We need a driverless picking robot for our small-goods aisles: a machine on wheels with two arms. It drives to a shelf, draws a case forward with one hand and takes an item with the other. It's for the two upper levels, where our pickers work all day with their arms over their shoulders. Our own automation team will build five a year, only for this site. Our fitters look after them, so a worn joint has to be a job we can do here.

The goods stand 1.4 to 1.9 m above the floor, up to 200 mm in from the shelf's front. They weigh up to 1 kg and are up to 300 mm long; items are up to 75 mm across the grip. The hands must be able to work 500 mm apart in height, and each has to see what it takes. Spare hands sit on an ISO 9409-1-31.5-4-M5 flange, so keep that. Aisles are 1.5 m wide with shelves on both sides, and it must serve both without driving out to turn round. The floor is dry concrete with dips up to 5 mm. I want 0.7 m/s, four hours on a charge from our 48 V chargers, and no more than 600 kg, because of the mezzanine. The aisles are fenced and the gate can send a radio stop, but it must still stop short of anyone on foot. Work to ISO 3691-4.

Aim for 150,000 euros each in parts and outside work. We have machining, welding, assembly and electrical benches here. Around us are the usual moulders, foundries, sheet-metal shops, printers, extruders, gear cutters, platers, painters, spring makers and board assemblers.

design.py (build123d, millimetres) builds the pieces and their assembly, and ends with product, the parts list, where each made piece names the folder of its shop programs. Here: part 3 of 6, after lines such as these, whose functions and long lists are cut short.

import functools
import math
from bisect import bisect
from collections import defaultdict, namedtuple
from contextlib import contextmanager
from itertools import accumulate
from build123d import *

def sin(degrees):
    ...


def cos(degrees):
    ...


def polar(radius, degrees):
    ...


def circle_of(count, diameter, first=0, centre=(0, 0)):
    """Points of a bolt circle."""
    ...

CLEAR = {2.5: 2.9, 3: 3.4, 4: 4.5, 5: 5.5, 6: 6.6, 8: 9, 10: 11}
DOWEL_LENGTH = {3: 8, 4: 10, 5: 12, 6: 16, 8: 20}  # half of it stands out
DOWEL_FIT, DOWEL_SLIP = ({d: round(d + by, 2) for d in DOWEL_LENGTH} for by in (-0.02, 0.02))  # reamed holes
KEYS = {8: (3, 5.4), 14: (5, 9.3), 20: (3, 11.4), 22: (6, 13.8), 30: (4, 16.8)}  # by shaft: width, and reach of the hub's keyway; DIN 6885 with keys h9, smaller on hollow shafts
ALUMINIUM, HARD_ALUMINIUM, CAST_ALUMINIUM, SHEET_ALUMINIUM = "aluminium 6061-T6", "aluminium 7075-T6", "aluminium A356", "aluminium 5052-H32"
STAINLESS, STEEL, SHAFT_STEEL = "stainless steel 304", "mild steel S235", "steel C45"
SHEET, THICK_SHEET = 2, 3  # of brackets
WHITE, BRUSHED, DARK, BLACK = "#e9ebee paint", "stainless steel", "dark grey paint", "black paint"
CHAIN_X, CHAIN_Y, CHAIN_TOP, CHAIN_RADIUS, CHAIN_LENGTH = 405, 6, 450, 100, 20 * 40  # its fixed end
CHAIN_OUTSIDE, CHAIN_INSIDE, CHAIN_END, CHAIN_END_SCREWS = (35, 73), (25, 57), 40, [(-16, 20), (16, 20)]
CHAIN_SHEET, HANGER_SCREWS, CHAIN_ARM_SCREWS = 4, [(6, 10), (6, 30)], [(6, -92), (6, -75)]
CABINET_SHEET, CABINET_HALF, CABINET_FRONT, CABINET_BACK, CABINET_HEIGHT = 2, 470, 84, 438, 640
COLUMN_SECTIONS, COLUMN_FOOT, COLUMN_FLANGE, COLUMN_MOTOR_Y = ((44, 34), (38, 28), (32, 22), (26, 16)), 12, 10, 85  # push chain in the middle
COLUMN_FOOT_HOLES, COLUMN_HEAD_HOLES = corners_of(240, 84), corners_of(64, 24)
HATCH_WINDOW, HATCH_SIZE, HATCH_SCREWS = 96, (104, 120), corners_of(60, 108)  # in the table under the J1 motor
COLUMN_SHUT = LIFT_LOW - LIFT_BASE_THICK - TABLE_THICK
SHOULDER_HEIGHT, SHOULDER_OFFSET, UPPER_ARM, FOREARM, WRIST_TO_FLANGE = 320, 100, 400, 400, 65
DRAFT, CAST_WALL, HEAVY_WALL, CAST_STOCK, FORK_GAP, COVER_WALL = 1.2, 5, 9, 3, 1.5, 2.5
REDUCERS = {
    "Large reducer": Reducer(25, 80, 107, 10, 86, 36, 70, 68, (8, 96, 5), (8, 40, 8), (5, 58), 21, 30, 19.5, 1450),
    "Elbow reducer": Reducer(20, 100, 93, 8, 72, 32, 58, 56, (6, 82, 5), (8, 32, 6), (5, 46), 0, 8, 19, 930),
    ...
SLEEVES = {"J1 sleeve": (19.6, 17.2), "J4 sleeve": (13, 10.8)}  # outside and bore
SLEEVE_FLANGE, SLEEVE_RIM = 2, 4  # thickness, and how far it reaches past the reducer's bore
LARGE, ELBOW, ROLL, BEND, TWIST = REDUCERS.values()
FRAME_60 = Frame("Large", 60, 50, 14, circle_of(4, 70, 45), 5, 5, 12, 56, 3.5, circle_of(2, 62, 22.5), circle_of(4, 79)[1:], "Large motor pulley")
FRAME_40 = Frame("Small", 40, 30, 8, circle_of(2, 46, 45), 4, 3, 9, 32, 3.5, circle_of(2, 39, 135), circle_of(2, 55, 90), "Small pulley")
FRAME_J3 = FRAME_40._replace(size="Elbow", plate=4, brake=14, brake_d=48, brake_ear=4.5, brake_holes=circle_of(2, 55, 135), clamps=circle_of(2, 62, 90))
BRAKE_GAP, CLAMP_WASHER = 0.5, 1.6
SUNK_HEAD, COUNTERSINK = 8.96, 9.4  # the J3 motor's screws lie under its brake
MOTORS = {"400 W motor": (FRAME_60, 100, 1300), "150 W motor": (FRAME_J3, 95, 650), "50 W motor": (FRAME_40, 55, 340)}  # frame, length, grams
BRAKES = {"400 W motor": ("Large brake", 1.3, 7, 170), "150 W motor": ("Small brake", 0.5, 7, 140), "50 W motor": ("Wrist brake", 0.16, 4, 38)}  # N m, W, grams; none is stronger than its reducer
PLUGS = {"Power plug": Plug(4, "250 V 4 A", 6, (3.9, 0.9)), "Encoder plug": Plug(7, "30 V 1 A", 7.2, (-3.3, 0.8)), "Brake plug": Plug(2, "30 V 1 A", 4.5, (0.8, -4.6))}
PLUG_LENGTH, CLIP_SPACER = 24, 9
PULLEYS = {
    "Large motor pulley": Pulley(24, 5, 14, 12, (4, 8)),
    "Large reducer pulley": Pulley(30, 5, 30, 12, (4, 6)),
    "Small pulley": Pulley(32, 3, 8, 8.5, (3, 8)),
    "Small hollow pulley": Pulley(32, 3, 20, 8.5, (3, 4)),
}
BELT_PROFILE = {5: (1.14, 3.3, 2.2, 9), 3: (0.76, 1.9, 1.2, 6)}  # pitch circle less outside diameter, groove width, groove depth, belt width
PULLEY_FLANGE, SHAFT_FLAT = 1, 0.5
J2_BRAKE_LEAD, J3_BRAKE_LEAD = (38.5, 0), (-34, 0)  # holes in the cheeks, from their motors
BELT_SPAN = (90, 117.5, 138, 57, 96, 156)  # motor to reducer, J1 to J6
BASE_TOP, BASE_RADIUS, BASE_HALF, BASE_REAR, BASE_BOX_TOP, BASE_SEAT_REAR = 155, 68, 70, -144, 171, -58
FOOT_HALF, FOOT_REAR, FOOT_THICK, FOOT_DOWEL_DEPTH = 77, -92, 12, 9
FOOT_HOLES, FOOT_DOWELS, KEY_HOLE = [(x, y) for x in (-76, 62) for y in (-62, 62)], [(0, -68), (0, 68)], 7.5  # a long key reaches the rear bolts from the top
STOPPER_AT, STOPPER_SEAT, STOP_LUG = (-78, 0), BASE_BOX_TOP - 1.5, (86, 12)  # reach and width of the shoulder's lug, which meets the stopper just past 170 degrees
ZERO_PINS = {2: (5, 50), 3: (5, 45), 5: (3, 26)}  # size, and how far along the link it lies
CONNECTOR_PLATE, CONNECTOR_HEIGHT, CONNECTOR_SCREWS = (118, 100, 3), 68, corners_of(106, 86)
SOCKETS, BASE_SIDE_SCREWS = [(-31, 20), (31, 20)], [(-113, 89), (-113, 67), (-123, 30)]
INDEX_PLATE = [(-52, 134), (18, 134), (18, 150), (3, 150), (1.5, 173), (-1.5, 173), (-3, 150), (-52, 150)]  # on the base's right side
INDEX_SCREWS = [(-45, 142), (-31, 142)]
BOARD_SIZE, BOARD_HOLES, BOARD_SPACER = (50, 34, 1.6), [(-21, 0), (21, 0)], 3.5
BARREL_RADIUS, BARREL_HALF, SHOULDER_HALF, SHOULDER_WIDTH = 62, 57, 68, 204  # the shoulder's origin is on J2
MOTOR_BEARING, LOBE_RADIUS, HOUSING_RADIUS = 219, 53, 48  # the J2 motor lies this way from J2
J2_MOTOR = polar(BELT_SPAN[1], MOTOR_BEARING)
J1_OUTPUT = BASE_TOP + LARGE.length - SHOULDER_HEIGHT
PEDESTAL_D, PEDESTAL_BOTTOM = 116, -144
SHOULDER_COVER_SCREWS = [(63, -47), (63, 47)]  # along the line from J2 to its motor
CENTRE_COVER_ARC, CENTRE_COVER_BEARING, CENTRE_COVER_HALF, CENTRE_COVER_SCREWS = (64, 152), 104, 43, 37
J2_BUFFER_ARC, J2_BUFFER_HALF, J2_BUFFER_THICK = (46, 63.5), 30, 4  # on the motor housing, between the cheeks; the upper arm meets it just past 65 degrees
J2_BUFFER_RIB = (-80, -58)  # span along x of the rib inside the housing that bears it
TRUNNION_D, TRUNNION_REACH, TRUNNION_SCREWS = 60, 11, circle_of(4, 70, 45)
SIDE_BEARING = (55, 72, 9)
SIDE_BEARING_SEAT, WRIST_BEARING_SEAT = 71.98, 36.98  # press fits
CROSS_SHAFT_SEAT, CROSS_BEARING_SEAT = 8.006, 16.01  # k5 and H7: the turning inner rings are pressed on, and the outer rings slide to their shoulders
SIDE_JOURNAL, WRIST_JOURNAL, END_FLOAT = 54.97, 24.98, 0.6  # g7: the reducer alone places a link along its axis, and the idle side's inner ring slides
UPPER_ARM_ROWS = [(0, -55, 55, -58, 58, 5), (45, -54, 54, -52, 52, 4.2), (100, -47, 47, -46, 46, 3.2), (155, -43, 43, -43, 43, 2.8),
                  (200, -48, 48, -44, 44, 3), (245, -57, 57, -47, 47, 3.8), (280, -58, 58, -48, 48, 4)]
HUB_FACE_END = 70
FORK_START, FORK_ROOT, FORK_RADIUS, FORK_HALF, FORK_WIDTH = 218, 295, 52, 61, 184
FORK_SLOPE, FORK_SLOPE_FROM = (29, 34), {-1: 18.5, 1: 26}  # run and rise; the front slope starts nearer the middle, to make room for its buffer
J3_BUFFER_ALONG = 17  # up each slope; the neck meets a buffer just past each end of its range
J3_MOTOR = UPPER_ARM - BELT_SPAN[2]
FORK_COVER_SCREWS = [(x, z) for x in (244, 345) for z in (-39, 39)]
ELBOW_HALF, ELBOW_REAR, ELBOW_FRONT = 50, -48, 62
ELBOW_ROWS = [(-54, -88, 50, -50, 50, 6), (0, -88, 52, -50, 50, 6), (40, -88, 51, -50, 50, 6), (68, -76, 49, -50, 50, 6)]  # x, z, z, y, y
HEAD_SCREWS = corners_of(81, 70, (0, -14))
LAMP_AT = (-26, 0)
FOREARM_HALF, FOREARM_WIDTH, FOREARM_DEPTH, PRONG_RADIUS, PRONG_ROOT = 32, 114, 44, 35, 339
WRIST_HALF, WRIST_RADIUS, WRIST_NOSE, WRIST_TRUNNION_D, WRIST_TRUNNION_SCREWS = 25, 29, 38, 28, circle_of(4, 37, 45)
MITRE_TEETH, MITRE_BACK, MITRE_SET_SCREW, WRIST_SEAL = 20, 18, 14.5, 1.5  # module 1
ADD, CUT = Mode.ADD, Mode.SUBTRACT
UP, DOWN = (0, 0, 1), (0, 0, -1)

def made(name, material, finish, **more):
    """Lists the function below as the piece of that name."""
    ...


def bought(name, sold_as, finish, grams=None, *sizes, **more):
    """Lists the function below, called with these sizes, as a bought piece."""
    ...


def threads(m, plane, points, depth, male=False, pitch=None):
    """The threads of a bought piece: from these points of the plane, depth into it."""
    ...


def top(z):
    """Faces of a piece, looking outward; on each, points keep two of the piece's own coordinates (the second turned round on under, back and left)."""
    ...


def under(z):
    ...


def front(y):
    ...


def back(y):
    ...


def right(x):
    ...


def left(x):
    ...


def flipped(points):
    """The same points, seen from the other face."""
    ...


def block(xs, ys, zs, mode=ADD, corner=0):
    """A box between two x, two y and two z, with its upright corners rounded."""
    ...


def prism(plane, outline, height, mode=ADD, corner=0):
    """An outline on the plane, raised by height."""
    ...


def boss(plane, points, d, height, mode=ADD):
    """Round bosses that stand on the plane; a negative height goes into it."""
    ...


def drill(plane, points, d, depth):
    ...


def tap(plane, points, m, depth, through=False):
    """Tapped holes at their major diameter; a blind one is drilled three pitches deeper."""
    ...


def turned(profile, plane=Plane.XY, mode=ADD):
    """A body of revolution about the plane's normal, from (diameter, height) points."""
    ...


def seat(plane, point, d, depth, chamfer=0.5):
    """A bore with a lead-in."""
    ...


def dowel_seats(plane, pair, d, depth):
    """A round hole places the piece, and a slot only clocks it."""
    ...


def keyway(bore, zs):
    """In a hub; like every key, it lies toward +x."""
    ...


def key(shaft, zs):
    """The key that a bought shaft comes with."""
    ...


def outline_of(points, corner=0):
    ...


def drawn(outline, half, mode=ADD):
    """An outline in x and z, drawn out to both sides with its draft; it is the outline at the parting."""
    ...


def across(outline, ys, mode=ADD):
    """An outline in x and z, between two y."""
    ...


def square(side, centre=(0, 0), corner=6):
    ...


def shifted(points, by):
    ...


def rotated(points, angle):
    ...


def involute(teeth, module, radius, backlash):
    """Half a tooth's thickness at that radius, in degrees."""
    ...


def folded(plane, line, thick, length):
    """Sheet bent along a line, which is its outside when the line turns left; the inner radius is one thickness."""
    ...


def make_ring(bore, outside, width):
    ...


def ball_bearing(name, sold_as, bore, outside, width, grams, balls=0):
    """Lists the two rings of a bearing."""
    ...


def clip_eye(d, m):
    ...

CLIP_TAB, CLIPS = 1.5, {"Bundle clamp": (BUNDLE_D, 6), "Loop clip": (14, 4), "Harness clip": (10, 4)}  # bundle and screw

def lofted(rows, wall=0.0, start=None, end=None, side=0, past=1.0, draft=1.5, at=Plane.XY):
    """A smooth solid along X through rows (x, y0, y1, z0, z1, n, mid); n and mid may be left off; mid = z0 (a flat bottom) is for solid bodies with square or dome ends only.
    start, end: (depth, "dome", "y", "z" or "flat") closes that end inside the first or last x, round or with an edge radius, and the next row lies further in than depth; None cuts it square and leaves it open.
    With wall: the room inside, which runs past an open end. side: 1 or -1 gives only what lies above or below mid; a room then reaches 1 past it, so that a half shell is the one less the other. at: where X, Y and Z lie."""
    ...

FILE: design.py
@made("Table hatch", STAINLESS, BRUSHED)
def make_table_hatch():  # keeps fingers from the J1 belt
    width, length = HATCH_SIZE
    with BuildPart() as hatch:
        block((-width / 2, width / 2), (-length / 2, length / 2), (0, SHEET), corner=6)
        drill(top(SHEET), HATCH_SCREWS, CLEAR[4], SHEET)
    return hatch.part

@bought("Chain end", "end bracket with strain relief comb and ties, sold on an energy chain 57 x 25, radius 100, 20 links of 40", "black plastic", 330, material="PA6-GF30")
def make_chain_end():
    (x, y), (floor, side) = ([size / 2 for size in section] for section in (CHAIN_OUTSIDE, CHAIN_INSIDE))
    with BuildPart() as end:
        block((-x, x), (-y, y), (0, CHAIN_END), corner=2)
        block((-floor, x), (-side, side), (0, CHAIN_END), CUT)
        block((-floor, -6), (-side, side), (CHAIN_END - 14, CHAIN_END))
        for tie in range(-20, 21, 10):
            block((-floor, 0), (tie - 2, tie + 2), (CHAIN_END - 10, CHAIN_END), CUT)
        drill(right(-floor), CHAIN_END_SCREWS, CLEAR[4], x - floor)
    return end.part


CHAIN_BACK = -CHAIN_OUTSIDE[0] / 2 - CHAIN_SHEET


@made("Chain hanger", STAINLESS, BRUSHED)
def make_chain_hanger():  # holds the chain's fixed end off the cabinet's front
    wall = CABINET_FRONT - CHAIN_Y
    with BuildPart() as hanger:
        folded(top(0), [(20, wall), (CHAIN_BACK, wall), (CHAIN_BACK, -30)], CHAIN_SHEET, CHAIN_END)
        drill(back(wall), flipped(HANGER_SCREWS), CLEAR[5], CHAIN_SHEET)
        tap(right(CHAIN_BACK + CHAIN_SHEET), CHAIN_END_SCREWS, 4, CHAIN_SHEET, through=True)
    return hanger.part


@made("Chain arm", STAINLESS, BRUSHED)
def make_chain_arm():  # carries the chain's moving end behind the table
    with BuildPart() as arm:
        folded(front(30), [(CHAIN_BACK, 36), (CHAIN_BACK, 0), (20, 0)], CHAIN_SHEET, 132)
        block((CHAIN_BACK, 20), (-45, 30), (0, 2 * CHAIN_SHEET + 1), CUT)
        drill(top(CHAIN_SHEET), CHAIN_ARM_SCREWS, CLEAR[5], CHAIN_SHEET)
        tap(right(CHAIN_BACK + CHAIN_SHEET), CHAIN_END_SCREWS, 4, CHAIN_SHEET, through=True)
    return arm.part


# Two chains lie coiled in the case, and zip together into a stiff column as the sprocket drives them out, 143 mm a turn.
COLUMN = "zip chain actuator, stroke 650, 1.1 kN, with planetary gearbox 25:1, limit switches and AC servo motor 200 V 400 W with brake and absolute encoder"
COLUMN_TOP, COLUMN_GEAR_CASE = COLUMN_SHUT - 2 * COLUMN_FLANGE, 90
COLUMN_STAGES = [f"Lift column stage {k}" for k in (1, 2, 3)]


def chain_section(size, zs, play=0, mode=ADD):
    x, y = (side / 2 + play for side in size)
    block((-x, x), (-y, y), zs, mode, corner=2)


@bought("Lift column", COLUMN, BLACK, 6800)
def make_lift_column():  # all its parts have their origin under the foot, as they stand when it is shut
    with BuildPart() as case:
        block((-140, 140), (-52, 52), (0, COLUMN_FOOT), corner=8)
        across(outline_of([(-140, COLUMN_FOOT), (140, COLUMN_FOOT), (140, 190), (45, 200), (35, COLUMN_TOP), (-35, COLUMN_TOP), (-45, 200), (-140, 190)]), (-32, 32))  # the chains' case
        block((-40, 40), (32, COLUMN_MOTOR_Y + 32), (0, COLUMN_GEAR_CASE), corner=6)  # angle gearbox
        extrude(top(COLUMN_GEAR_CASE) * square(60, (0, COLUMN_MOTOR_Y), 7), 112)
        boss(top(COLUMN_GEAR_CASE + 112), [(0, COLUMN_MOTOR_Y)], 54, 22)  # encoder
        block((-10, 10), (COLUMN_MOTOR_Y + 30, COLUMN_MOTOR_Y + 39), (110, 135))  # socket
        chain_section(COLUMN_SECTIONS[0], (COLUMN_FOOT, COLUMN_TOP), 0.1, CUT)
        drill(top(COLUMN_FOOT), COLUMN_FOOT_HOLES, CLEAR[6], COLUMN_FOOT)
    return case.part


def make_column_stage(outside, inside):
    with BuildPart() as stage:
        chain_section(outside, (COLUMN_FOOT + 1, COLUMN_TOP))
        chain_section(inside, (0, COLUMN_TOP), 0.1, CUT)
    return stage.part


for name, outside, inside in zip(COLUMN_STAGES, COLUMN_SECTIONS, COLUMN_SECTIONS[1:]):
    bought(name, COLUMN, "steel", 400, outside, inside)(make_column_stage)


@bought("Lift column head", COLUMN, "steel", 700, threads=threads(6, top(COLUMN_SHUT), COLUMN_HEAD_HOLES, COLUMN_FLANGE))
def make_lift_column_head():
    with BuildPart() as head:
        chain_section(COLUMN_SECTIONS[-1], (COLUMN_FOOT + 1, COLUMN_SHUT))
        block((-42, 42), (-22, 22), (COLUMN_SHUT - COLUMN_FLANGE, COLUMN_SHUT), corner=6)
        drill(top(COLUMN_SHUT), COLUMN_HEAD_HOLES, 6, COLUMN_FLANGE)
    return head.part


# ======================================================================== joint drives of the arms

def bolts(pattern):
    return circle_of(pattern[0], pattern[1], 180 / pattern[0])


def housing_dowel(r):
    return [(r.bolts[1] / 2, 0)]


def output_dowel(r):
    """It is pressed into the bare link and slips into the reducer, so that no press bears on the output bearing."""
    return [(r.dowel[1] / 2, 0)]


def flat(shaft, zs):
    """The flat that a set screw bears on, opposite the key."""
    block((-shaft, SHAFT_FLAT - shaft / 2), (-shaft, shaft), zs, CUT)


def make_reducer_housing(r):
    """Circular spline and outer ring of the crossed-roller bearing; z = 0 is the flange's input face."""
    with BuildPart() as housing:
        turned([(r.shaft + 0.1, -3), (r.pilot - 0.65, -3), (r.pilot - 0.05, -2.7), (r.pilot - 0.05, 0), (r.flange, 0), (r.flange, r.thick), (r.body - 0.05, r.thick),
                (r.body - 0.05, r.length - 2.5), (r.body - 1, r.length - 2), (r.output + 0.1, r.length - 2), (r.output + 0.1, 1), (r.shaft + 0.1, 1)])
        drill(top(r.thick), bolts(r.bolts), CLEAR[r.bolts[2]], r.thick)
        drill(top(r.thick), housing_dowel(r), DOWEL_FIT[r.dowel[0]], r.thick)
    return housing.part


def make_reducer_output(r):
    """Flexspline and inner ring."""
    floor = r.length - 2 * r.output_bolts[2] - 1
    with BuildPart() as output:
        turned([(r.output - 3, 1.1), (r.output - 0.04, 1.1), (r.output - 0.04, r.length - 0.3), (r.output - 0.6, r.length), (r.bore, r.length), (r.bore, floor), (r.output - 3, floor)])
        drill(top(r.length), bolts(r.output_bolts), r.output_bolts[2], 2 * r.output_bolts[2])
        drill(top(r.length), output_dowel(r), DOWEL_SLIP[r.dowel[0]], DOWEL_LENGTH[r.dowel[0]] / 2 + 1)
    return output.part


def make_reducer_input(r):
    """Wave generator on its shaft."""
    end = r.length - 2 * r.output_bolts[2] - 1.2
    with BuildPart() as shaft:
        turned([(r.bore, -r.stub), (r.shaft - 0.6, -r.stub), (r.shaft - 0.02, 0.3 - r.stub), (r.shaft - 0.02, 2), (r.output - 3.1, 2), (r.output - 3.1, 2 + r.thick), (r.shaft, 2 + r.thick), (r.shaft, end), (r.bore, end)])
        flat(r.shaft, (-r.stub, -4))
        if r is not TWIST:
            key(r.shaft, (0.5 - r.stub, -4))
    return shaft.part


for name, r in REDUCERS.items():
    sold_as = f"strain wave reducer, size {r.size}, {r.ratio}:1, {'hollow' if r.bore else 'solid'} input shaft, with crossed-roller bearing and {'gap ' * (r is ROLL)}seals"
    bought(name, sold_as, "steel", round(r.grams * 0.48), r)(make_reducer_housing)
    bought(f"{name} flexspline", sold_as, "steel", round(r.grams * 0.23), r, threads=threads(r.output_bolts[2], top(r.length), bolts(r.output_bolts), 2 * r.output_bolts[2]))(make_reducer_output)
    bought(f"{name} wave generator", sold_as, "brass", round(r.grams * 0.17), r)(make_reducer_input)


def sleeve(r, outside, bore):
    """Keeps the harness off the fast input shaft. Its flange is shut in between the reducer's output, at z = 0, and the link."""
    collar, rim, end = 2 * r.output_bolts[2], r.bore + 2 * SLEEVE_RIM, -r.length - r.stub - 3
    with BuildPart() as tube:
        turned([(bore + 3, SLEEVE_FLANGE), (rim - 0.2, SLEEVE_FLANGE), (rim - 0.2, 0), (r.bore - 0.1, 0), (r.bore - 0.1, 1 - collar), (outside, -collar), (outside, end), (bore + 0.8, end), (bore, end + 1.5), (bore, 0)])
    return tube.part


@made("J1 sleeve", "PA12", "white plastic")
def make_j1_sleeve():
    return sleeve(LARGE, *SLEEVES["J1 sleeve"])


@made("J4 sleeve", "PA12", "white plastic")
def make_j4_sleeve():
    return sleeve(ROLL, *SLEEVES["J4 sleeve"])


def pulley_seat(f):
    """Where the pulley begins, from the motor's flange."""
    return f.plate + f.brake + BRAKE_GAP


def make_stator(f, length):
    half = f.side / 2
    with BuildPart() as stator:
        block((-half, half), (-half, half), (-0.75 * length, 0), corner=f.side / 9)
        boss(under(-0.75 * length), [(0, 0)], f.side - 3, 0.25 * length)  # encoder
        block((-half, 6 - half), (-7, 7), (2 - length, -0.75 * length))  # outlet of the leads
        boss(top(0), [(0, 0)], f.pilot - 0.05, 2.5)
        turned([(0, 2.5), (f.shaft + 0.1, 2.5), (f.shaft + 0.1, -8), (half + 0.6, -8), (half + 0.6, -0.65 * length), (0, -0.65 * length)], mode=CUT)
        drill(top(0), f.screws, f.thread, 2.6 * f.thread)
    return stator.part


def make_rotor(f, length):
    end = pulley_seat(f) + PULLEYS[f.pulley].width
    with BuildPart() as rotor:
        turned([(0, end), (f.shaft - 0.6, end), (f.shaft - 0.02, end - 0.3), (f.shaft - 0.02, -8.1), (f.side / 2, -8.1), (f.side / 2, 0.1 - 0.65 * length), (0, 0.1 - 0.65 * length)])
        flat(f.shaft, (f.plate + 1, end))
        key(f.shaft, (f.plate + 1, end - 0.5))
    return rotor.part


for name, (f, length, grams) in MOTORS.items():
    sold_as = f"AC servo motor 200 V {name[:-6]}, {f.side} mm flange, keyed shaft, 17-bit absolute encoder, with flying leads for power (4 cores) and encoder (5 V, data and backup pairs, screen)"
    bought(name, sold_as, BLACK, round(grams * 0.75), f, length, threads=threads(f.thread, top(0), f.screws, 2.6 * f.thread))(make_stator)
    bought(f"{name} rotor", sold_as, "steel", round(grams * 0.25), f, length)(make_rotor)


def make_brake(f):
    with BuildPart() as brake:
        boss(top(0), [(0, 0)], f.brake_d, f.brake)
        boss(top(0), f.brake_holes, 8, f.brake_ear)
        drill(top(f.brake), f.brake_holes, 6.2, f.brake - f.brake_ear)
        drill(top(f.brake_ear), f.brake_holes, CLEAR[3], f.brake_ear)
        drill(top(f.brake), [(0, 0)], f.shaft + 8.2, f.brake)
    return brake.part


def make_brake_hub(f):
    with BuildPart() as hub:
        add(make_ring(f.shaft, f.shaft + 8, f.brake - 1))
        keyway(f.shaft, (0, f.brake))
        drill(left(-f.shaft / 2 - 4), [(0, -f.brake / 2)], 3, 5)
    return hub.part


for motor, (name, torque, watts, grams) in BRAKES.items():
    f, sold_as = MOTORS[motor][0], f"spring-applied electromagnetic brake 24 V {watts} W, {torque} N m, with keyed hub"
    bought(name, sold_as, "blackened steel", grams, f)(make_brake)
    bought(f"{name} hub", sold_as, "steel", None, f, threads=threads(3, left(-f.shaft / 2 - 4), [(0, -f.brake / 2)], 4))(make_brake_hub)


def make_plug(d):
    """Both halves, latched together; z runs from the harness to the motor."""
    end = PLUG_LENGTH / 2
    with BuildPart() as plug:
        turned([(0, -end), (d - 1.5, -end), (d, 2 - end), (d, -0.3), (d - 0.6, 0), (d, 0.3), (d, end - 2), (d - 1.5, end), (0, end)])
    return plug.part


for name, p in PLUGS.items():
    bought(name, f"slim in-line plug and socket, {p.poles} poles, {p.rating}, keyed and latched, {p.d} mm across", "white plastic", 1, p.d)(make_plug)
bought("Clip spacer", f"aluminium spacer tube 4.3 x 10 x {CLIP_SPACER}", "aluminium", None, 4.3, 10, CLIP_SPACER, material=ALUMINIUM)(make_ring)


def motor_holes(f):
    face = top(f.plate)
    drill(face, [(0, 0)], f.pilot + 0.2, f.plate)
    drill(face, f.screws, CLEAR[f.thread], f.plate)
    tap(face, f.brake_holes, 3, f.plate, through=True)


@made("Large motor plate", STEEL, "zinc steel")
def make_large_motor_plate():
    with BuildPart() as plate:
        boss(top(0), [(0, 0)], 91, FRAME_60.plate)
        motor_holes(FRAME_60)
        drill(top(FRAME_60.plate), FRAME_60.clamps, 6.2, FRAME_60.plate)  # wide, so that the plate slides to tension the belt
        block((J2_BRAKE_LEAD[0] - 5, 60), (-5, 5), (0, FRAME_60.plate), CUT, corner=4)  # notch for the brake's lead
    return plate.part


def slotted_plate(f, half):
    """The plate of a small motor, which slides on its two clamping screws."""
    ear = f.clamps[0][1] + 5.5
    prism(top(0), [(half, -21), (half, 21), (8, ear), (-8, ear), (-half, 21), (-half, -21), (-8, -ear), (8, -ear)], f.plate, corner=4)
    motor_holes(f)
    with BuildSketch() as slots:
        with Locations(*f.clamps):
            SlotCenterToCenter(3, CLEAR[4])
    extrude(slots.sketch, f.plate, mode=CUT)


@made("Small motor plate", STEEL, "zinc steel")
def make_small_motor_plate():
    with BuildPart() as plate:
        slotted_plate(FRAME_40, 22)
    return plate.part


@made("Elbow motor plate", STEEL, "zinc steel")
def make_elbow_motor_plate():
    with BuildPart() as plate:
        slotted_plate(FRAME_J3, 28)
        for point in FRAME_J3.screws:
            seat(top(FRAME_J3.plate), point, CLEAR[4], FRAME_J3.plate, (COUNTERSINK - CLEAR[4]) / 2)
    return plate.part


@bought("Countersunk screw M4x12", "ISO10642 M4x12", "blackened steel")
def make_countersunk_screw():
    with BuildPart() as screw:
        turned([(0, -12), (3.2, -12), (4, -11.6), (4, 2 - SUNK_HEAD / 2), (SUNK_HEAD, 0), (0, 0)])
        prism(top(0), circle_of(6, 2.5 / cos(30)), -1.7, CUT)
    return screw.part


def pulley_diameter(p):
    return round(p.teeth * p.pitch / math.pi - BELT_PROFILE[p.pitch][0], 2)


def pulley(p):
    """A toothed pulley with one flange; the two of a belt have theirs on opposite sides. A key drives it, and its set screw only keeps it in place."""
    outside, (_, groove, depth, _) = pulley_diameter(p), BELT_PROFILE[p.pitch]
    with BuildPart() as wheel:
        turned([(p.bore, 0), (outside + 3, 0), (outside + 3, PULLEY_FLANGE), (outside, PULLEY_FLANGE), (outside, p.width), (p.bore, p.width)])
        with BuildSketch(top(PULLEY_FLANGE)):
            with PolarLocations(outside / 2 - depth + groove, p.teeth):
                SlotOverall(2 * groove, groove)
        extrude(amount=p.width, mode=CUT)
        keyway(p.bore, (0, p.width))
        tap(left(-outside / 2), [(0, -(p.width + PULLEY_FLANGE) / 2)], p.set_screw[0], outside / 2 - p.bore / 4, through=True)
    return wheel.part


@made("Large motor pulley", ALUMINIUM, "aluminium")
def make_large_motor_pulley():
    return pulley(PULLEYS["Large motor pulley"])


@made("Large reducer pulley", ALUMINIUM, "aluminium")
def make_large_reducer_pulley():
    return pulley(PULLEYS["Large reducer pulley"])


@made("Small pulley", ALUMINIUM, "aluminium")
def make_small_pulley():
    return pulley(PULLEYS["Small pulley"])


@made("Small hollow pulley", ALUMINIUM, "aluminium")
def make_small_hollow_pulley():
    return pulley(PULLEYS["Small hollow pulley"])


def oval(first, second, span):
    """Two radii, span apart along x, joined by their tangents."""
    lean = math.degrees(math.asin((first - second) / span))
    (ax, ay), (bx, by) = polar(first, 90 - lean), polar(second, 90 - lean)
    with BuildSketch() as outline:
        with BuildLine():
            ThreePointArc((ax, ay), (-first, 0), (ax, -ay))
            Line((ax, -ay), (span + bx, -by))
            ThreePointArc((span + bx, -by), (span + second, 0), (span + bx, by))
            Line((span + bx, by), (ax, ay))
        make_face()
    return outline.sketch


def make_belt(driver, driven, span):
    first, second = pulley_diameter(driver) / 2, pulley_diameter(driven) / 2
    with BuildPart() as belt:
        extrude(oval(first + driver.pitch * 0.35, second + driver.pitch * 0.35, span), BELT_PROFILE[driver.pitch][3] / 2, both=True)
        extrude(oval(first, second, span), driver.width, both=True, mode=CUT)
    return belt.part


STAGES = [("Large motor pulley", "Large reducer pulley")] * 2 + [("Small pulley", "Small hollow pulley" if axis == 4 else "Small pulley") for axis in (3, 4, 5, 6)]
for axis, (pair, span) in enumerate(zip(STAGES, BELT_SPAN), 1):
    driver, driven = (PULLEYS[name] for name in pair)
    length = 2 * span + (driver.teeth + driven.teeth) * driver.pitch / 2
    bought(f"J{axis} belt", f"timing belt HTD {length:g}-{driver.pitch}M-{BELT_PROFILE[driver.pitch][3]}", "black rubber", None, driver, driven, span, material="rubber CR")(make_belt)

ball_bearing("Side bearing", "sealed ball bearing 6811, 55 x 72 x 9", *SIDE_BEARING, 85, balls=4.5)
ball_bearing("Wrist bearing", "BEARING 6805", 25, 37, 7, 22)
ball_bearing("Cross shaft bearing", "BEARING 688", 8, 16, 5, 4)


@made("Trunnion", SHAFT_STEEL, "blackened steel")
def make_trunnion():
    """Carries the idle side of J2 and J3; the harness runs through it."""
    shoulder, end = END_FLOAT - TRUNNION_REACH, -TRUNNION_REACH - SIDE_BEARING[2] - END_FLOAT
    with BuildPart() as trunnion:
        turned([(47, 5), (79, 5), (79, 0), (TRUNNION_D - 0.04, 0), (TRUNNION_D - 0.04, shoulder + 0.3), (TRUNNION_D - 0.64, shoulder), (SIDE_JOURNAL, shoulder),
                (SIDE_JOURNAL, end + 0.5), (SIDE_JOURNAL - 1, end), (47, end), (45, end + 1), (45, 4)])
        drill(top(5), TRUNNION_SCREWS, CLEAR[4], 5)
    return trunnion.part


@made("Wrist trunnion", SHAFT_STEEL, "blackened steel")
def make_wrist_trunnion():
    """Carries the idle side of J5, and the two bearings of the J6 cross shaft."""
    shoulder, end = WRIST_HALF + END_FLOAT - FOREARM_HALF, MITRE_BACK - FOREARM_HALF
    with BuildPart() as trunnion:
        turned([(CROSS_BEARING_SEAT, 3.7), (CROSS_BEARING_SEAT + 0.6, 4), (45, 4), (45, 0), (WRIST_TRUNNION_D - 0.04, 0), (WRIST_TRUNNION_D - 0.04, shoulder), (WRIST_JOURNAL, shoulder), (WRIST_JOURNAL, end + 0.4), (WRIST_JOURNAL - 0.8, end),
                (CROSS_BEARING_SEAT + 0.6, end), (CROSS_BEARING_SEAT, end + 0.3), (CROSS_BEARING_SEAT, end + 5), (13, end + 5), (13, -1), (CROSS_BEARING_SEAT, -1)])
        drill(top(4), WRIST_TRUNNION_SCREWS, CLEAR[3], 4)
    return trunnion.part


CROSS_PULLEY = FOREARM_HALF + pulley_seat(FRAME_40)
CROSS_KEY, CROSS_KEY_LENGTH, CROSS_KEY_FLOOR = CROSS_PULLEY + 4.5, 6, 2.2


@made("Cross shaft", SHAFT_STEEL, "blackened steel")
def make_cross_shaft():  # z = 0 is the middle of the wrist
    collar, start, end = FOREARM_HALF + 4, CROSS_PULLEY, CROSS_PULLEY + PULLEYS["Small pulley"].width
    with BuildPart() as shaft:
        turned([(0, 9), (7.38, 9), (7.98, 9.3), (7.98, MITRE_BACK - 1), (CROSS_SHAFT_SEAT, MITRE_BACK), (CROSS_SHAFT_SEAT, collar), (10, collar), (10, start), (7.98, start), (7.98, end - 0.3), (7.38, end), (0, end)])
        flat(8, (start + 1, end))
        flat(8, (9, MITRE_BACK - 1))
        extrude(key_outline(), 3, mode=CUT)
    return shaft.part


def key_outline():
    with BuildSketch(right(CROSS_KEY_FLOOR)) as outline:
        with Locations((0, CROSS_KEY)):
            SlotOverall(CROSS_KEY_LENGTH, KEYS[8][0], rotation=90)
    return outline.sketch


@bought("Key", "parallel key 3 x 3 x 6, DIN 6885 A", "steel", material=SHAFT_STEEL)
def make_key():  # as it lies in the cross shaft
    with BuildPart() as bar:
        extrude(key_outline(), KEYS[8][0])
    return bar.part


@bought("Mitre gear", "hardened mitre gear, module 1, 20 teeth, bore 8, tapped for a set screw", "blackened steel", 11, threads=threads(3, left(-7), [(0, -MITRE_SET_SCREW)], 3))
def make_mitre_gear():  # the apex of its cone is the origin
    pitch, cone = MITRE_TEETH / 2, MITRE_TEETH / 2 * math.sqrt(2)
    heel = Plane((0, 0, 2 * pitch), (1, 0, -1), (1, 0, 1))
    side = [polar(r, 90 / cone - involute(2 * cone, 1, r, 0.08)) for r in (cone - 1.25, cone - 0.6, cone, cone + 0.6, cone + 1.3)]
    gap = [heel.from_local_coords(p) for p in side + [(x, -y) for x, y in reversed(side)]]
    space = Solid.make_loft([Wire.make_polygon([p * share for p in gap]) for share in (0.55, 1.1)], ruled=True)
    with BuildPart() as gear:
        turned([(8, 8.2), (12.2, 8.2), (15.4, 6.7), (21.4, 9.3), (17, 11.5), (14, 11.5), (14, MITRE_BACK - 0.6), (10, MITRE_BACK - 0.6), (10, MITRE_BACK), (8, MITRE_BACK)])
        add([space.rotate(Axis.Z, k * 360 / MITRE_TEETH) for k in range(MITRE_TEETH)], mode=CUT)
        drill(left(-7), [(0, -MITRE_SET_SCREW)], 3, 4)
    return gear.part


def circuit_board():
    with BuildPart() as board:
        block((-BOARD_SIZE[0] / 2, BOARD_SIZE[0] / 2), (-BOARD_SIZE[1] / 2, BOARD_SIZE[1] / 2), (0, BOARD_SIZE[2]))
        drill(top(BOARD_SIZE[2]), BOARD_HOLES, 3.2, BOARD_SIZE[2])
    return board.part


@made("Control board", "FR4", "green")
def make_control_board():
    """Fuses the 24 V of three brakes, clamps their coils, and feeds the lamp."""
    return circuit_board()


@made("Battery board", "FR4", "green")
def make_battery_board():
    """Backs up the six encoders' turn counts from the lithium cell, each on a plug of its own; a capacitor bridges the change of the cell."""
    return circuit_board()


bought("Board spacer", "nylon spacer 3.2 x 6 x 3.5", "white plastic", None, 3.2, 6, BOARD_SPACER, material="PA6")(make_ring)


@bought("Encoder battery", "lithium cell ER14250 3.6 V, not rechargeable, with protection diode, in a screw-on holder", "#5a3b8c plastic", 14)
def make_encoder_battery():
    with BuildPart() as battery:
        block((-22, 22), (-7.5, 7.5), (0, 2), corner=4)
        boss(right(-13), [(0, 9)], 14.5, 26)
        drill(top(2), [(-18, 0), (18, 0)], CLEAR[3], 2)
    return battery.part


@bought("Arm socket", "keyed circular panel socket, 41 poles, with lock ring and plug", "blackened steel", 45)
def make_arm_socket():
    with BuildPart() as socket:
        turned([(0, -12), (23.8, -12), (23.8, -7), (29, -7), (29, -CONNECTOR_PLATE[2]), (23.8, -CONNECTOR_PLATE[2]), (23.8, 0), (30, 0), (30, 3), (26, 3), (26, 22), (16, 28), (0, 28)])
    return socket.part


@bought("Stopper bolt", "stopper bolt M8 with polyurethane buffer 14 x 16", "black plastic", 14, material=SHAFT_STEEL, threads=threads(8, top(0), [(0, 0)], 12, male=True))
def make_stopper_bolt():
    with BuildPart() as bolt:
        turned([(0, -12), (7, -12), (8, -11.5), (8, 0), (14, 0), (14, 15), (12, 16), (0, 16)])
        prism(top(16), circle_of(6, 5 / cos(30)), -4, CUT)
    return bolt.part


@bought("J3 buffer", "polyurethane buffer 25 x 8, 90 Shore A, with M6 stud", "black rubber", 10, material="TPU", threads=threads(6, top(0), [(0, 0)], 6, male=True))
def make_j3_buffer():
    with BuildPart() as buffer:
        turned([(0, -6), (6, -6), (6, 0), (25, 0), (25, 7), (23, 8), (0, 8)])
    return buffer.part


@bought("Hole plug", "rubber blanking plug for a 7.5 hole", "white plastic", material="silicone")
def make_hole_plug():
    with BuildPart() as plug:
        turned([(0, -5), (KEY_HOLE - 0.6, -5), (KEY_HOLE + 0.4, -4), (KEY_HOLE + 0.4, 0), (0, 0)])
    return plug.part


@bought("Arm lamp", "LED indicator lamp 24 V 0.5 W, amber, M10", "#e8731a plastic", 5, threads=threads(10, top(0), [(0, 0)], 6, male=True))
def make_arm_lamp():
    with BuildPart() as lamp:
        turned([(0, -6), (10, -6), (10, 0), (17, 0), (17, 3), (15, 7), (9, 10), (0, 10)])
    return lamp.part


# ======================================================================== links of the arms
# Each casting is its rough outside, less the room that its core leaves, with its faces and seats machined.

def face_sides(half):
    """Mills both sides flat."""
    for side in (-1, 1):
        block((-300, 600), (side * half, side * 200), (-200, 200), CUT)


def cheek_seats(half, at, reducer, trunnion, trunnion_screws, m, depth):
    """A fork's cheeks: the reducer goes through the right one, the trunnion through the left."""
    seat(front(-half), (at, 0), reducer.body, depth)
    tap(front(-half), shifted(bolts(reducer.bolts), (at, 0)), reducer.bolts[2], depth, through=True)
    drill(front(-half), shifted(housing_dowel(reducer), (at, 0)), DOWEL_SLIP[reducer.dowel[0]], depth)
    seat(back(half), (at, 0), trunnion, depth)
    tap(back(half), shifted(trunnion_screws, (at, 0)), m, depth, through=True)


def hub_room(half, reducer, output):
    """In the core of a link that turns in a fork: leaves the wall for the reducer's output and the boss for the side bearing."""
    boss(back(-half - 5), [(0, 0)], reducer.body + 14, half + 5 - output + 7, CUT)
    boss(front(half + 5), [(0, 0)], SIDE_BEARING[1] + 13, 5 + SIDE_BEARING[2] + 4, CUT)
    boss(back(-half - 8), [(0, 0)], reducer.body - 2, half + 8 - output - 4)
    boss(back(-half), [(0, 0)], 20, half)
    boss(back(0), [(0, 0)], SIDE_BEARING[1] - 12, half + 8)


def zero_hole(axis, half, depth, turn=0, at=0):
    """For the mastering pin, in the left side of a link or of its fork."""
    d, radius = ZERO_PINS[axis]
    drill(back(half), flipped(shifted([polar(radius, turn)], (at, 0))), DOWEL_SLIP[d], depth)


SPOT_D, ELBOW_SPOT = SIDE_BEARING[1] + 8, 2.6


def hub_seats(half, reducer, output, spot=0):
    """spot: how deep a rounded side is faced round the bearing."""
    drill(front(-half - 1), [(0, 0)], reducer.body + 4, half + 1 - output - 1.5)
    drill(front(-output - 2), [(0, 0)], reducer.output, 2)
    drill(front(-output), bolts(reducer.output_bolts), CLEAR[reducer.output_bolts[2]], 10)
    drill(front(-output), output_dowel(reducer), DOWEL_FIT[reducer.dowel[0]], 10)
    if spot:
        drill(back(half + 1), [(0, 0)], SPOT_D, spot + 1)
    seat(back(half - spot), (0, 0), SIDE_BEARING_SEAT, SIDE_BEARING[2] - spot)
    drill(back(half - 5), [(0, 0)], SIDE_BEARING[1] - 6, SIDE_BEARING[2])


J1_MOTOR_FACE = BASE_TOP - LARGE.stub - pulley_seat(FRAME_60)
J1_BOSSES = shifted(FRAME_60.clamps, (-BELT_SPAN[0], 0))
J2_OUTPUT = SHOULDER_HALF + LARGE.thick - LARGE.length
J3_OUTPUT = FORK_HALF + ELBOW.thick - ELBOW.length
J4_MOTOR_FACE = ELBOW_FRONT - ROLL.stub - pulley_seat(FRAME_40)
J4_BOSSES = [(v, -BELT_SPAN[3]) for _, v in FRAME_40.clamps]
J5_OUTPUT = FOREARM_HALF + BEND.thick - BEND.length


# Clips, each by the frame of its screw in its link. Those of the harness stand on both sides of J1 to J4; the last two hold the hand's lines outside the arm.
BASE_CLIPS = {s: Plane((BASE_SIDE_SCREWS[1][0], s * (BASE_HALF - HEAVY_WALL), BASE_SIDE_SCREWS[1][1]), (0, 0, s), (0, -s, 0)).location for s in (-1, 1)}
CHEEK_CLIP = back(SHOULDER_HALF).location * Rot(0, 0, -MOTOR_BEARING) * Pos(86, -clip_eye(*CLIPS["Loop clip"])[0])
PRONG_CLIP = back(FORK_HALF).location * Pos(293, -clip_eye(*CLIPS["Loop clip"])[0])
ELBOW_CLIP = Plane((ELBOW_REAR, -33, 4), UP, (-1, 0, 0)).location
PLUG_CLIPS = {number: front(-FOREARM_HALF).location * Pos(249, s * 24) * Rot(0, 0, 90 + s * 90) for number, s in ((5, 1), (6, -1))}
HOUSING_CLIP = Pos(J2_MOTOR[0], 0, J2_MOTOR[1]) * Rot(0, -78, 0) * Pos(0, 0, HOUSING_RADIUS + 1.2) * Rot(DRAFT, 0, 0) * Pos(0, -14)
FORK_CLIP = under(-FORK_RADIUS).location * Pos(259, 36) * Rot(0, 0, -35)
PLUG_BUNCHES = {  # by joint: the link, and the place in it
    1: (0, Plane((-129, 26, 20), UP, (0, -1, 0)).location),
    2: (1, Plane((-104, 66, -62), UP, (0, -1, 0)).location),
    3: (2, Plane((249, 62, -14), UP, (0, -1, 0)).location),
    4: (3, Plane((-45, 0, -42), (0, 1, 0), (1, 0, 0)).location),
    **{number: (4, Plane((clip * Pos(0, *clip_eye(*CLIPS["Loop clip"]))).position, UP, (1, 0, 0)).location) for number, clip in PLUG_CLIPS.items()},
}


def clip_thread(clip, depth, through=True):
    tap(Plane(clip).offset(0.1), [(0, 0)], 4, depth + 0.1, through)


def base_plan(wall=0):
    with BuildSketch() as plan:
        half, step = BASE_HALF - wall, BASE_RADIUS - wall - 8
        Polygon((-170, -half), (-24, -half), (-10, -step), (-10, step), (-24, half), (-170, half), align=None)
        Circle(BASE_RADIUS - wall)
    return plan.sketch


def base_side():
    rear, low, high = BASE_REAR - CAST_STOCK, -CAST_STOCK, BASE_TOP + CAST_STOCK
    return outline_of([(rear, low), (90, low), (90, high), (-60, high), (-64, BASE_BOX_TOP), (-134, BASE_BOX_TOP), (rear, 132)])


@functools.cache
def base_rough():
    with BuildPart() as rough:
        drawn(base_side(), BASE_HALF + 1)
        extrude(under(200) * base_plan(), 220, mode=Mode.INTERSECT)
        drawn(outline_of([(FOOT_REAR, -CAST_STOCK), (FOOT_HALF, -CAST_STOCK), (FOOT_HALF, FOOT_THICK + CAST_STOCK), (FOOT_REAR, FOOT_THICK + CAST_STOCK)]), FOOT_HALF)
        x, y = FOOT_HOLES[1]
        niche = outline_of([(x - 13, FOOT_THICK + 2.5), (x + 13, FOOT_THICK + 2.5), (x + 13, 52), (x - 13, 52)], 5)  # for the rear bolts
        extrude(front(10 - y) * niche, 25, taper=-2, mode=CUT)
        extrude(Plane((0, y - 10, 0), (1, 0, 0), (0, -1, 0)) * niche, -25, taper=-2, mode=CUT)
    return rough.part

@functools.cache
def base_room():
    rear = BASE_REAR + 6
    with BuildPart() as room:
        across(outline_of([(rear, -8), (80, -8), (80, BASE_TOP - 8), (-65, BASE_TOP - 8), (-69, BASE_BOX_TOP - 6.5), (-129, BASE_BOX_TOP - 6.5), (rear, 136)]), (-80, 80))
        extrude(under(200) * base_plan(HEAVY_WALL), 220, mode=Mode.INTERSECT)
        for x, y in FOOT_HOLES[:2]:
            block((x - 19, x + 19), (math.copysign(48, y), math.copysign(90, y)), (-10, 58), CUT, corner=6)
            block((x - 7, x + 7), (math.copysign(50, y), y + math.copysign(4.2, y)), (58, BASE_BOX_TOP - 6.5), corner=3)  # way of the key
        boss(top(J1_MOTOR_FACE + FRAME_60.plate), J1_BOSSES, 12, 60, CUT)
        block((STOPPER_AT[0] - 10, BASE_SEAT_REAR), (-10, 10), (STOPPER_SEAT - 14, BASE_BOX_TOP), CUT, corner=8)  # the stopper's boss runs into the wall
        block((rear - 2, J1_BOSSES[1][0]), (-6, 6), (J1_MOTOR_FACE + FRAME_60.plate, 180), CUT)
        boss(top(100), [(0, 0)], LARGE.pilot - 6, BASE_TOP - 92)
        extrude(right(rear + 2) * Pos(0, CONNECTOR_HEIGHT) * outline_of([(-46, -38), (46, -38), (46, 38), (-46, 38)], 8), -18)
    return room.part


BOLT_SEAT, BOLT_SEAT_FROM = square(23, (0, FOOT_THICK + 11.5), 4.1), 54.5  # milled from the sides


@made("Arm base", CAST_ALUMINIUM, WHITE)
def make_arm_base():
    with BuildPart() as base:
        add(base_rough())
        add(base_room(), mode=CUT)
        block((-200, 200), (-100, 100), (-20, 0), CUT)
        block((-200, BASE_REAR), (-100, 100), (-20, 200), CUT)
        block((BASE_SEAT_REAR, 100), (-100, 100), (BASE_TOP, 200), CUT)
        seat(top(BASE_TOP), (0, 0), LARGE.pilot, 8.5)
        tap(top(BASE_TOP), bolts(LARGE.bolts), 5, 8.5, through=True)
        drill(top(BASE_TOP), housing_dowel(LARGE), DOWEL_SLIP[5], 8.5)
        drill(top(BASE_BOX_TOP + 1), [STOPPER_AT], 16, BASE_BOX_TOP + 1 - STOPPER_SEAT)
        tap(top(STOPPER_SEAT), [STOPPER_AT], 8, 14, through=True)
        drill(top(BASE_BOX_TOP), FOOT_HOLES[:2], KEY_HOLE, BASE_BOX_TOP - 40)
        drill(top(FOOT_THICK + 4), FOOT_HOLES, CLEAR[8], FOOT_THICK + 4)
        dowel_seats(under(0), FOOT_DOWELS, 6, FOOT_DOWEL_DEPTH)
        for x, y in FOOT_HOLES:
            across(Pos(x, 0) * BOLT_SEAT, (math.copysign(BOLT_SEAT_FROM, y), 2 * y), CUT)
        tap(under(J1_MOTOR_FACE + FRAME_60.plate), flipped(J1_BOSSES), 4, 16)
        tap(front(-BASE_HALF), BASE_SIDE_SCREWS + INDEX_SCREWS, 4, HEAVY_WALL, through=True)
        tap(back(BASE_HALF), flipped(BASE_SIDE_SCREWS[1:2]), 4, HEAVY_WALL, through=True)
        tap(left(BASE_REAR), flipped(shifted(CONNECTOR_SCREWS, (0, CONNECTOR_HEIGHT))), 4, 6.5, through=True)
    return base.part


@made("Index plate", STAINLESS, BRUSHED)
def make_index_plate():  # its finger points at the shoulder, to show where J1 stands
    with BuildPart() as plate:
        prism(top(0), INDEX_PLATE, SHEET, corner=1)
        drill(top(SHEET), INDEX_SCREWS, CLEAR[4], SHEET)
    return plate.part


@made("Connector plate", STEEL, WHITE)
def make_connector_plate():
    width, height, thick = CONNECTOR_PLATE
    with BuildPart() as plate:
        block((-width / 2, width / 2), (-height / 2, height / 2), (0, thick), corner=4)
        drill(top(thick), CONNECTOR_SCREWS, CLEAR[4], thick)
        drill(top(thick), SOCKETS, 24, thick)
        tap(top(thick), shifted(BOARD_HOLES, (0, -17)), 3, thick, through=True)
    return plate.part


def cheek_outline(grow=0.0):
    """The pear-shaped side of the shoulder; x runs from J2 to its motor."""
    return oval(BARREL_RADIUS + grow, LOBE_RADIUS + grow, BELT_SPAN[1])


def on_cheek(points):
    return rotated(points, MOTOR_BEARING)


def housing_outline(wall=0):
    x, z = J2_MOTOR
    front_face, floor = PEDESTAL_D / 2 - SHOULDER_OFFSET - wall, J1_OUTPUT + (7 if wall else -3)
    with BuildSketch() as outline:
        Polygon((x - 40 + wall, z), (x - 40 + wall, floor), (front_face, floor), (front_face, z + 8), (x, z + 8), align=None)
        with Locations(J2_MOTOR):
            Circle(HOUSING_RADIUS + (-wall if wall else 1.2))
    return outline.sketch


@functools.cache
def shoulder_rough():
    """The gap between the cheeks is the core's."""
    inner = BARREL_HALF + FORK_GAP
    with BuildPart() as rough:
        low = PEDESTAL_BOTTOM - CAST_STOCK
        boss(top(low), [(-SHOULDER_OFFSET, 0)], PEDESTAL_D - 1, 28)
        drawn(outline_of([(-170, low), (-30, low), (-30, low + 28), (-170, low + 28)]), 60, Mode.INTERSECT)
        drawn(housing_outline(), inner + 2)
        root, tip = 50 - SHOULDER_OFFSET, STOP_LUG[0] - SHOULDER_OFFSET
        drawn(outline_of([(root, low), (tip, low), (tip, low + 16), (root, low + 30)]), STOP_LUG[1] / 2)
        for side in (-1, 1):
            extrude(front(side * inner) * Rot(0, 0, MOTOR_BEARING) * cheek_outline(0.2), -side * (SHOULDER_HALF + 2 - inner), taper=DRAFT)
    return rough.part


@functools.cache
def shoulder_room():
    inner, j1 = BARREL_HALF + FORK_GAP, [(-SHOULDER_OFFSET, 0)]
    with BuildPart() as room:
        across(housing_outline(CAST_WALL), (-inner + 2, inner - 2))
        block(J2_BUFFER_RIB, (-inner, inner), (J2_MOTOR[1] + (FRAME_60.side + 5) / 2, 0), CUT)
        across(square(FRAME_60.side + 5, J2_MOTOR), (-SHOULDER_HALF - 8, 0))
        across(square(44, J2_MOTOR), (0, SHOULDER_HALF + 8))  # the harness leaves here
        block((-SHOULDER_OFFSET - 26, -SHOULDER_OFFSET + 28), (-29, 29), (J2_MOTOR[1], -10), corner=8)  # window over the J1 screws
        boss(top(PEDESTAL_BOTTOM - 10), j1, 24, 40)
        boss(top(PEDESTAL_BOTTOM - 10), j1, LARGE.body - 2, J1_OUTPUT - 4 - PEDESTAL_BOTTOM + 10)
    return room.part


def centre_cover_face(radius):
    """Looks outward from between the centre cover's screws, with y along the motor."""
    angle = CENTRE_COVER_BEARING
    return Plane((J2_MOTOR[0] + radius * cos(angle), 0, J2_MOTOR[1] + radius * sin(angle)), (sin(angle), 0, -cos(angle)), (cos(angle), 0, sin(angle)))


def housing_radius(y):
    return HOUSING_RADIUS + 1.2 - abs(y) * math.tan(math.radians(DRAFT))


SHOULDER_BOARD, SHOULDER_BATTERY = (62, 0), (BELT_SPAN[1] + 35, 0)


@made("Shoulder", CAST_ALUMINIUM, WHITE)
def make_shoulder():
    j1, thick = (-SHOULDER_OFFSET, 0), SHOULDER_HALF - BARREL_HALF - FORK_GAP
    with BuildPart() as shoulder:
        add(shoulder_rough())
        add(shoulder_room(), mode=CUT)
        face_sides(SHOULDER_HALF)
        block((-200, 0), (-100, 100), (-200, PEDESTAL_BOTTOM), CUT)
        cheek_seats(SHOULDER_HALF, 0, LARGE, TRUNNION_D, TRUNNION_SCREWS, 4, thick)
        drill(under(PEDESTAL_BOTTOM), [j1], LARGE.body + 4, J1_OUTPUT - 1.5 - PEDESTAL_BOTTOM)
        drill(under(PEDESTAL_BOTTOM), [j1], LARGE.output, J1_OUTPUT - PEDESTAL_BOTTOM)
        drill(under(J1_OUTPUT), [j1], LARGE.bore + 2 * SLEEVE_RIM, SLEEVE_FLANGE)
        drill(under(J1_OUTPUT), shifted(bolts(LARGE.output_bolts), j1), CLEAR[8], 8)
        drill(under(J1_OUTPUT), shifted(output_dowel(LARGE), j1), DOWEL_FIT[5], 8)
        zero_hole(2, SHOULDER_HALF, thick, 90)
        drill(front(-SHOULDER_HALF), shifted([J2_BRAKE_LEAD], J2_MOTOR), 5.5, thick + 2.5)
        tap(front(-SHOULDER_HALF), shifted(FRAME_60.clamps, J2_MOTOR), 4, thick + 2.5, through=True)
        tap(front(-SHOULDER_HALF), on_cheek(SHOULDER_COVER_SCREWS), 4, thick, through=True)
        tap(back(SHOULDER_HALF), flipped(on_cheek(SHOULDER_COVER_SCREWS)), 4, thick, through=True)
        tap(back(SHOULDER_HALF), flipped(on_cheek(shifted(rotated(BOARD_HOLES, 90), SHOULDER_BOARD))), 3, thick, through=True)
        tap(back(SHOULDER_HALF), flipped(on_cheek(shifted([(0, -18), (0, 18)], SHOULDER_BATTERY))), 3, thick + 2.5, through=True)
        tap(centre_cover_face(HOUSING_RADIUS + 1), [(0, -CENTRE_COVER_SCREWS), (0, CENTRE_COVER_SCREWS)], 3, 7, through=True)
        clip_thread(CHEEK_CLIP, thick + 2.5)
        clip_thread(HOUSING_CLIP, 7)
    return shoulder.part


def side_cover(outline, height, edge, holes, m):
    """A domed lid over an outline (a function of how far it is grown), with wells for its screws."""
    with BuildPart() as outside:
        extrude(outline(0), height, taper=3)
        fillet(outside.edges().group_by(Axis.Z)[-1], edge)
    with BuildPart() as inside:
        extrude(outline(-COVER_WALL), height - COVER_WALL, taper=3)
        fillet(inside.edges().group_by(Axis.Z)[-1], edge - COVER_WALL)
        boss(top(0), holes, 2 * m + 4.5, height, CUT)
    with BuildPart() as cover:
        add(outside.part)
        add(inside.part, mode=CUT)
        drill(top(height), holes, 2 * m + 0.8, height - COVER_FLOOR[m])
        drill(top(COVER_FLOOR[m]), holes, CLEAR[m], COVER_FLOOR[m])
    return cover.part


COVER_FLOOR, COVER_SCREW = {3: 15, 4: 18}, {3: 20, 4: 25}  # by thread: what lies under the heads, and the length


@made("Shoulder cover", "PA12", WHITE)
def make_shoulder_cover():
    height = SHOULDER_WIDTH / 2 - SHOULDER_HALF
    with BuildPart() as cover:
        add(side_cover(cheek_outline, height, 11, SHOULDER_COVER_SCREWS, 4))
        turned([(0, height), (92, height), (86, height + 1.5), (0, height + 1.5)])  # round crown over J2
    return cover.part


def on_housing(arc, half, thick):
    """A shell on the J2 motor's housing; z is the motor's axis, and x points between the centre cover's screws."""
    inner = [(housing_radius(y) + 0.02, y) for y in (-half, 0, half)]
    with BuildSketch(Plane.XZ.rotated((0, 0, arc[0] - CENTRE_COVER_BEARING))) as section:
        Polygon(*inner, *[(r + thick, y) for r, y in reversed(inner)], align=None)
    revolve(section.sketch, Axis.Z, arc[1] - arc[0])


@made("Centre cover", "PA12", WHITE)
def make_centre_cover():
    """Lies on the motor housing, over the window to the J1 screws."""
    with BuildPart() as cover:
        on_housing(CENTRE_COVER_ARC, CENTRE_COVER_HALF, 2)
        holes = [(0, -CENTRE_COVER_SCREWS), (0, CENTRE_COVER_SCREWS)]
        drill(right(HOUSING_RADIUS + 5), holes, CLEAR[3], 8)
        drill(right(HOUSING_RADIUS + 5), holes, 7, 3)
    return cover.part


@bought("J2 buffer", "self-adhesive polyurethane buffer strip 15 x 4, 90 Shore A, 60 long", "black rubber", 4, material="TPU")
def make_j2_buffer():
    with BuildPart() as buffer:
        on_housing(J2_BUFFER_ARC, J2_BUFFER_HALF, J2_BUFFER_THICK)
    return buffer.part


def fork_outline(grow=0.0):
    """The side of the upper arm's fork, from its root to the elbow."""
    r, start = FORK_RADIUS + grow, FORK_START - grow
    with BuildSketch() as outline:
        with BuildLine():
            FilletPolyline((UPPER_ARM, r), (start, r), (start, -r), (UPPER_ARM, -r), radius=34 + grow)
            ThreePointArc((UPPER_ARM, -r), (UPPER_ARM + r, 0), (UPPER_ARM, r))
        make_face()
    return outline.sketch


@functools.cache
def upper_arm_rough():
    """Parted at z = 0. The stock on its sides is thickest there, for draft."""
    def sides(half):
        return [(-half - 1, -70), (half + 1, -70), (half + CAST_STOCK, 0), (half + 1, 70), (-half - 1, 70), (-half - CAST_STOCK, 0)]
    with BuildPart() as barrel:
        boss(back(-70), [(0, 0)], 2 * BARREL_RADIUS, 140)
        prism(right(-70), sides(BARREL_HALF), 140, Mode.INTERSECT)
    with BuildPart() as rough:
        across(fork_outline(), (-70, 70))
        prism(right(200), sides(FORK_HALF), 300, Mode.INTERSECT)
        add(lofted(UPPER_ARM_ROWS))
        add(barrel.part)
    return rough.part


def fork_gap(reach):
    """Room for the elbow; its root slopes away so that the forearm folds either way."""
    (run, rise), far = FORK_SLOPE, 60 + reach
    first, second = ([(FORK_ROOT, s * z), (FORK_ROOT - run, s * (z + rise)), (FORK_ROOT - run, s * far), (460 + reach, s * far)] for s, z in FORK_SLOPE_FROM.items())
    return outline_of(first[::-1] + second)


def fork_slope(side):
    """Looks outward from the buffer's seat on a slope of the fork's root."""
    run, rise = (size / math.hypot(*FORK_SLOPE) for size in FORK_SLOPE)
    return Plane((FORK_ROOT - J3_BUFFER_ALONG * run, 0, side * (FORK_SLOPE_FROM[side] + J3_BUFFER_ALONG * rise)), (0, 1, 0), (rise, 0, side * run))


@functools.cache
def upper_arm_room():
    with BuildPart() as fork:
        across(outline_of([(FORK_START + 6, -24), (FORK_START + 26, -46), (FORK_ROOT - 32.5, -46), (FORK_ROOT - 6, -15.5), (FORK_ROOT - 6, 23), (FORK_ROOT - 26, 46), (FORK_START + 26, 46), (FORK_START + 6, 24)], 8), (-53, 53))
    with BuildPart() as room:
        add(lofted(UPPER_ARM_ROWS[:-1], HEAVY_WALL))
        boss(back(-51), [(0, 0)], 2 * (BARREL_RADIUS - HEAVY_WALL), 102)
        add(fork.part)
        hub_room(BARREL_HALF, LARGE, J2_OUTPUT)
        across(square(44, (J3_MOTOR, 0), 5), (-FORK_HALF - 8, FORK_HALF + 8))  # the motor goes in on the right, the harness leaves on the left
    return room.part


FORK_BOARD = (318, 0)


@made("Upper arm", CAST_ALUMINIUM, WHITE)
def make_upper_arm():
    inner = ELBOW_HALF + FORK_GAP
    with BuildPart() as arm:
        add(upper_arm_rough())
        add(upper_arm_room(), mode=CUT)
        across(fork_gap(5), (-inner, inner), CUT)
        face_sides(FORK_HALF)
        for side in (-1, 1):
            block((-70, HUB_FACE_END), (side * BARREL_HALF, side * 70), (-70, 70), CUT)
        hub_seats(BARREL_HALF, LARGE, J2_OUTPUT)
        cheek_seats(FORK_HALF, UPPER_ARM, ELBOW, TRUNNION_D, TRUNNION_SCREWS, 4, FORK_HALF - inner)
        zero_hole(2, BARREL_HALF, 7)
        zero_hole(3, FORK_HALF, FORK_HALF - inner, -90, UPPER_ARM)
        drill(front(-FORK_HALF), shifted([J3_BRAKE_LEAD], (J3_MOTOR, 0)), 5.5, 10)
        tap(front(-FORK_HALF), shifted(FRAME_J3.clamps, (J3_MOTOR, 0)), 4, 10, through=True)
        for face in (front(-FORK_HALF), back(FORK_HALF)):
            tap(face, FORK_COVER_SCREWS, 4, 10, through=True)
        tap(back(FORK_HALF), shifted(rotated(BOARD_HOLES, 90), FORK_BOARD), 3, 10, through=True)
        clip_thread(PRONG_CLIP, 11, through=False)
        clip_thread(FORK_CLIP, 7)
        for side in (-1, 1):
            tap(fork_slope(side), [(0, 0)], 6, 8, through=True)
    return arm.part


@made("Fork cover", "PA12", WHITE)
def make_fork_cover():
    return side_cover(fork_outline, FORK_WIDTH / 2 - FORK_HALF, 11, FORK_COVER_SCREWS, 4)


SIDEWAYS = dict(at=Plane.XZ, draft=3)  # lofts that are parted at y = 0


@functools.cache
def elbow_rough():
    with BuildPart() as rough:
        add(lofted(ELBOW_ROWS, **SIDEWAYS))
        rear, nose = ELBOW_REAR - CAST_STOCK, ELBOW_FRONT + CAST_STOCK
        drawn(outline_of([(rear, -100), (nose, -100), (nose, 70), (rear, 70)]), 60, Mode.INTERSECT)
    return rough.part


@functools.cache
def elbow_room():
    with BuildPart() as room:
        add(lofted(ELBOW_ROWS, CAST_WALL, **SIDEWAYS))
        block((ELBOW_REAR + 6, ELBOW_FRONT - 7), (-60, 60), (-100, 70), Mode.INTERSECT)
        hub_room(ELBOW_HALF, ELBOW, J3_OUTPUT)
        boss(right(J4_MOTOR_FACE + FRAME_40.plate), J4_BOSSES, 11, 30, CUT)
        boss(right(40), [(0, 0)], ROLL.pilot - 6, ELBOW_FRONT - 32)
        extrude(right(ELBOW_REAR + 7) * outline_of([(-24, 38), (-24, -34), (-35, -44), (-35, -80.5), (35, -80.5), (35, -44), (33, -34), (33, 38)], 7), -15)  # opening behind the head cover
    return room.part


@made("Elbow", CAST_ALUMINIUM, WHITE)
def make_elbow():
    with BuildPart() as elbow:
        add(elbow_rough())
        add(elbow_room(), mode=CUT)
        block((-70, ELBOW_REAR), (-60, 60), (-100, 70), CUT)
        block((ELBOW_FRONT, 80), (-60, 60), (-100, 70), CUT)
        hub_seats(ELBOW_HALF, ELBOW, J3_OUTPUT, ELBOW_SPOT)
        zero_hole(3, ELBOW_HALF, 9)
        seat(right(ELBOW_FRONT), (0, 0), ROLL.pilot, 7.5)
        tap(right(ELBOW_FRONT), bolts(ROLL.bolts), 4, 7.5, through=True)
        drill(right(ELBOW_FRONT), housing_dowel(ROLL), DOWEL_SLIP[4], 7.5)
        tap(left(J4_MOTOR_FACE + FRAME_40.plate), flipped(J4_BOSSES), 4, 14)
        tap(left(ELBOW_REAR), flipped(HEAD_SCREWS), 3, 7)
        tap(top(53), [LAMP_AT], 10, 9, through=True)
        clip_thread(ELBOW_CLIP, 8, through=False)
    return elbow.part


def side_channels(x, width):
    """From each screw of the head cover out to its side, from that x to the rear."""
    with BuildSketch(left(x)) as plan:
        with Locations(*[(y + math.copysign(width, y), z) for y, z in flipped(HEAD_SCREWS)]):
            SlotCenterToCenter(2 * width, width)
    extrude(plan.sketch, 40, mode=CUT)
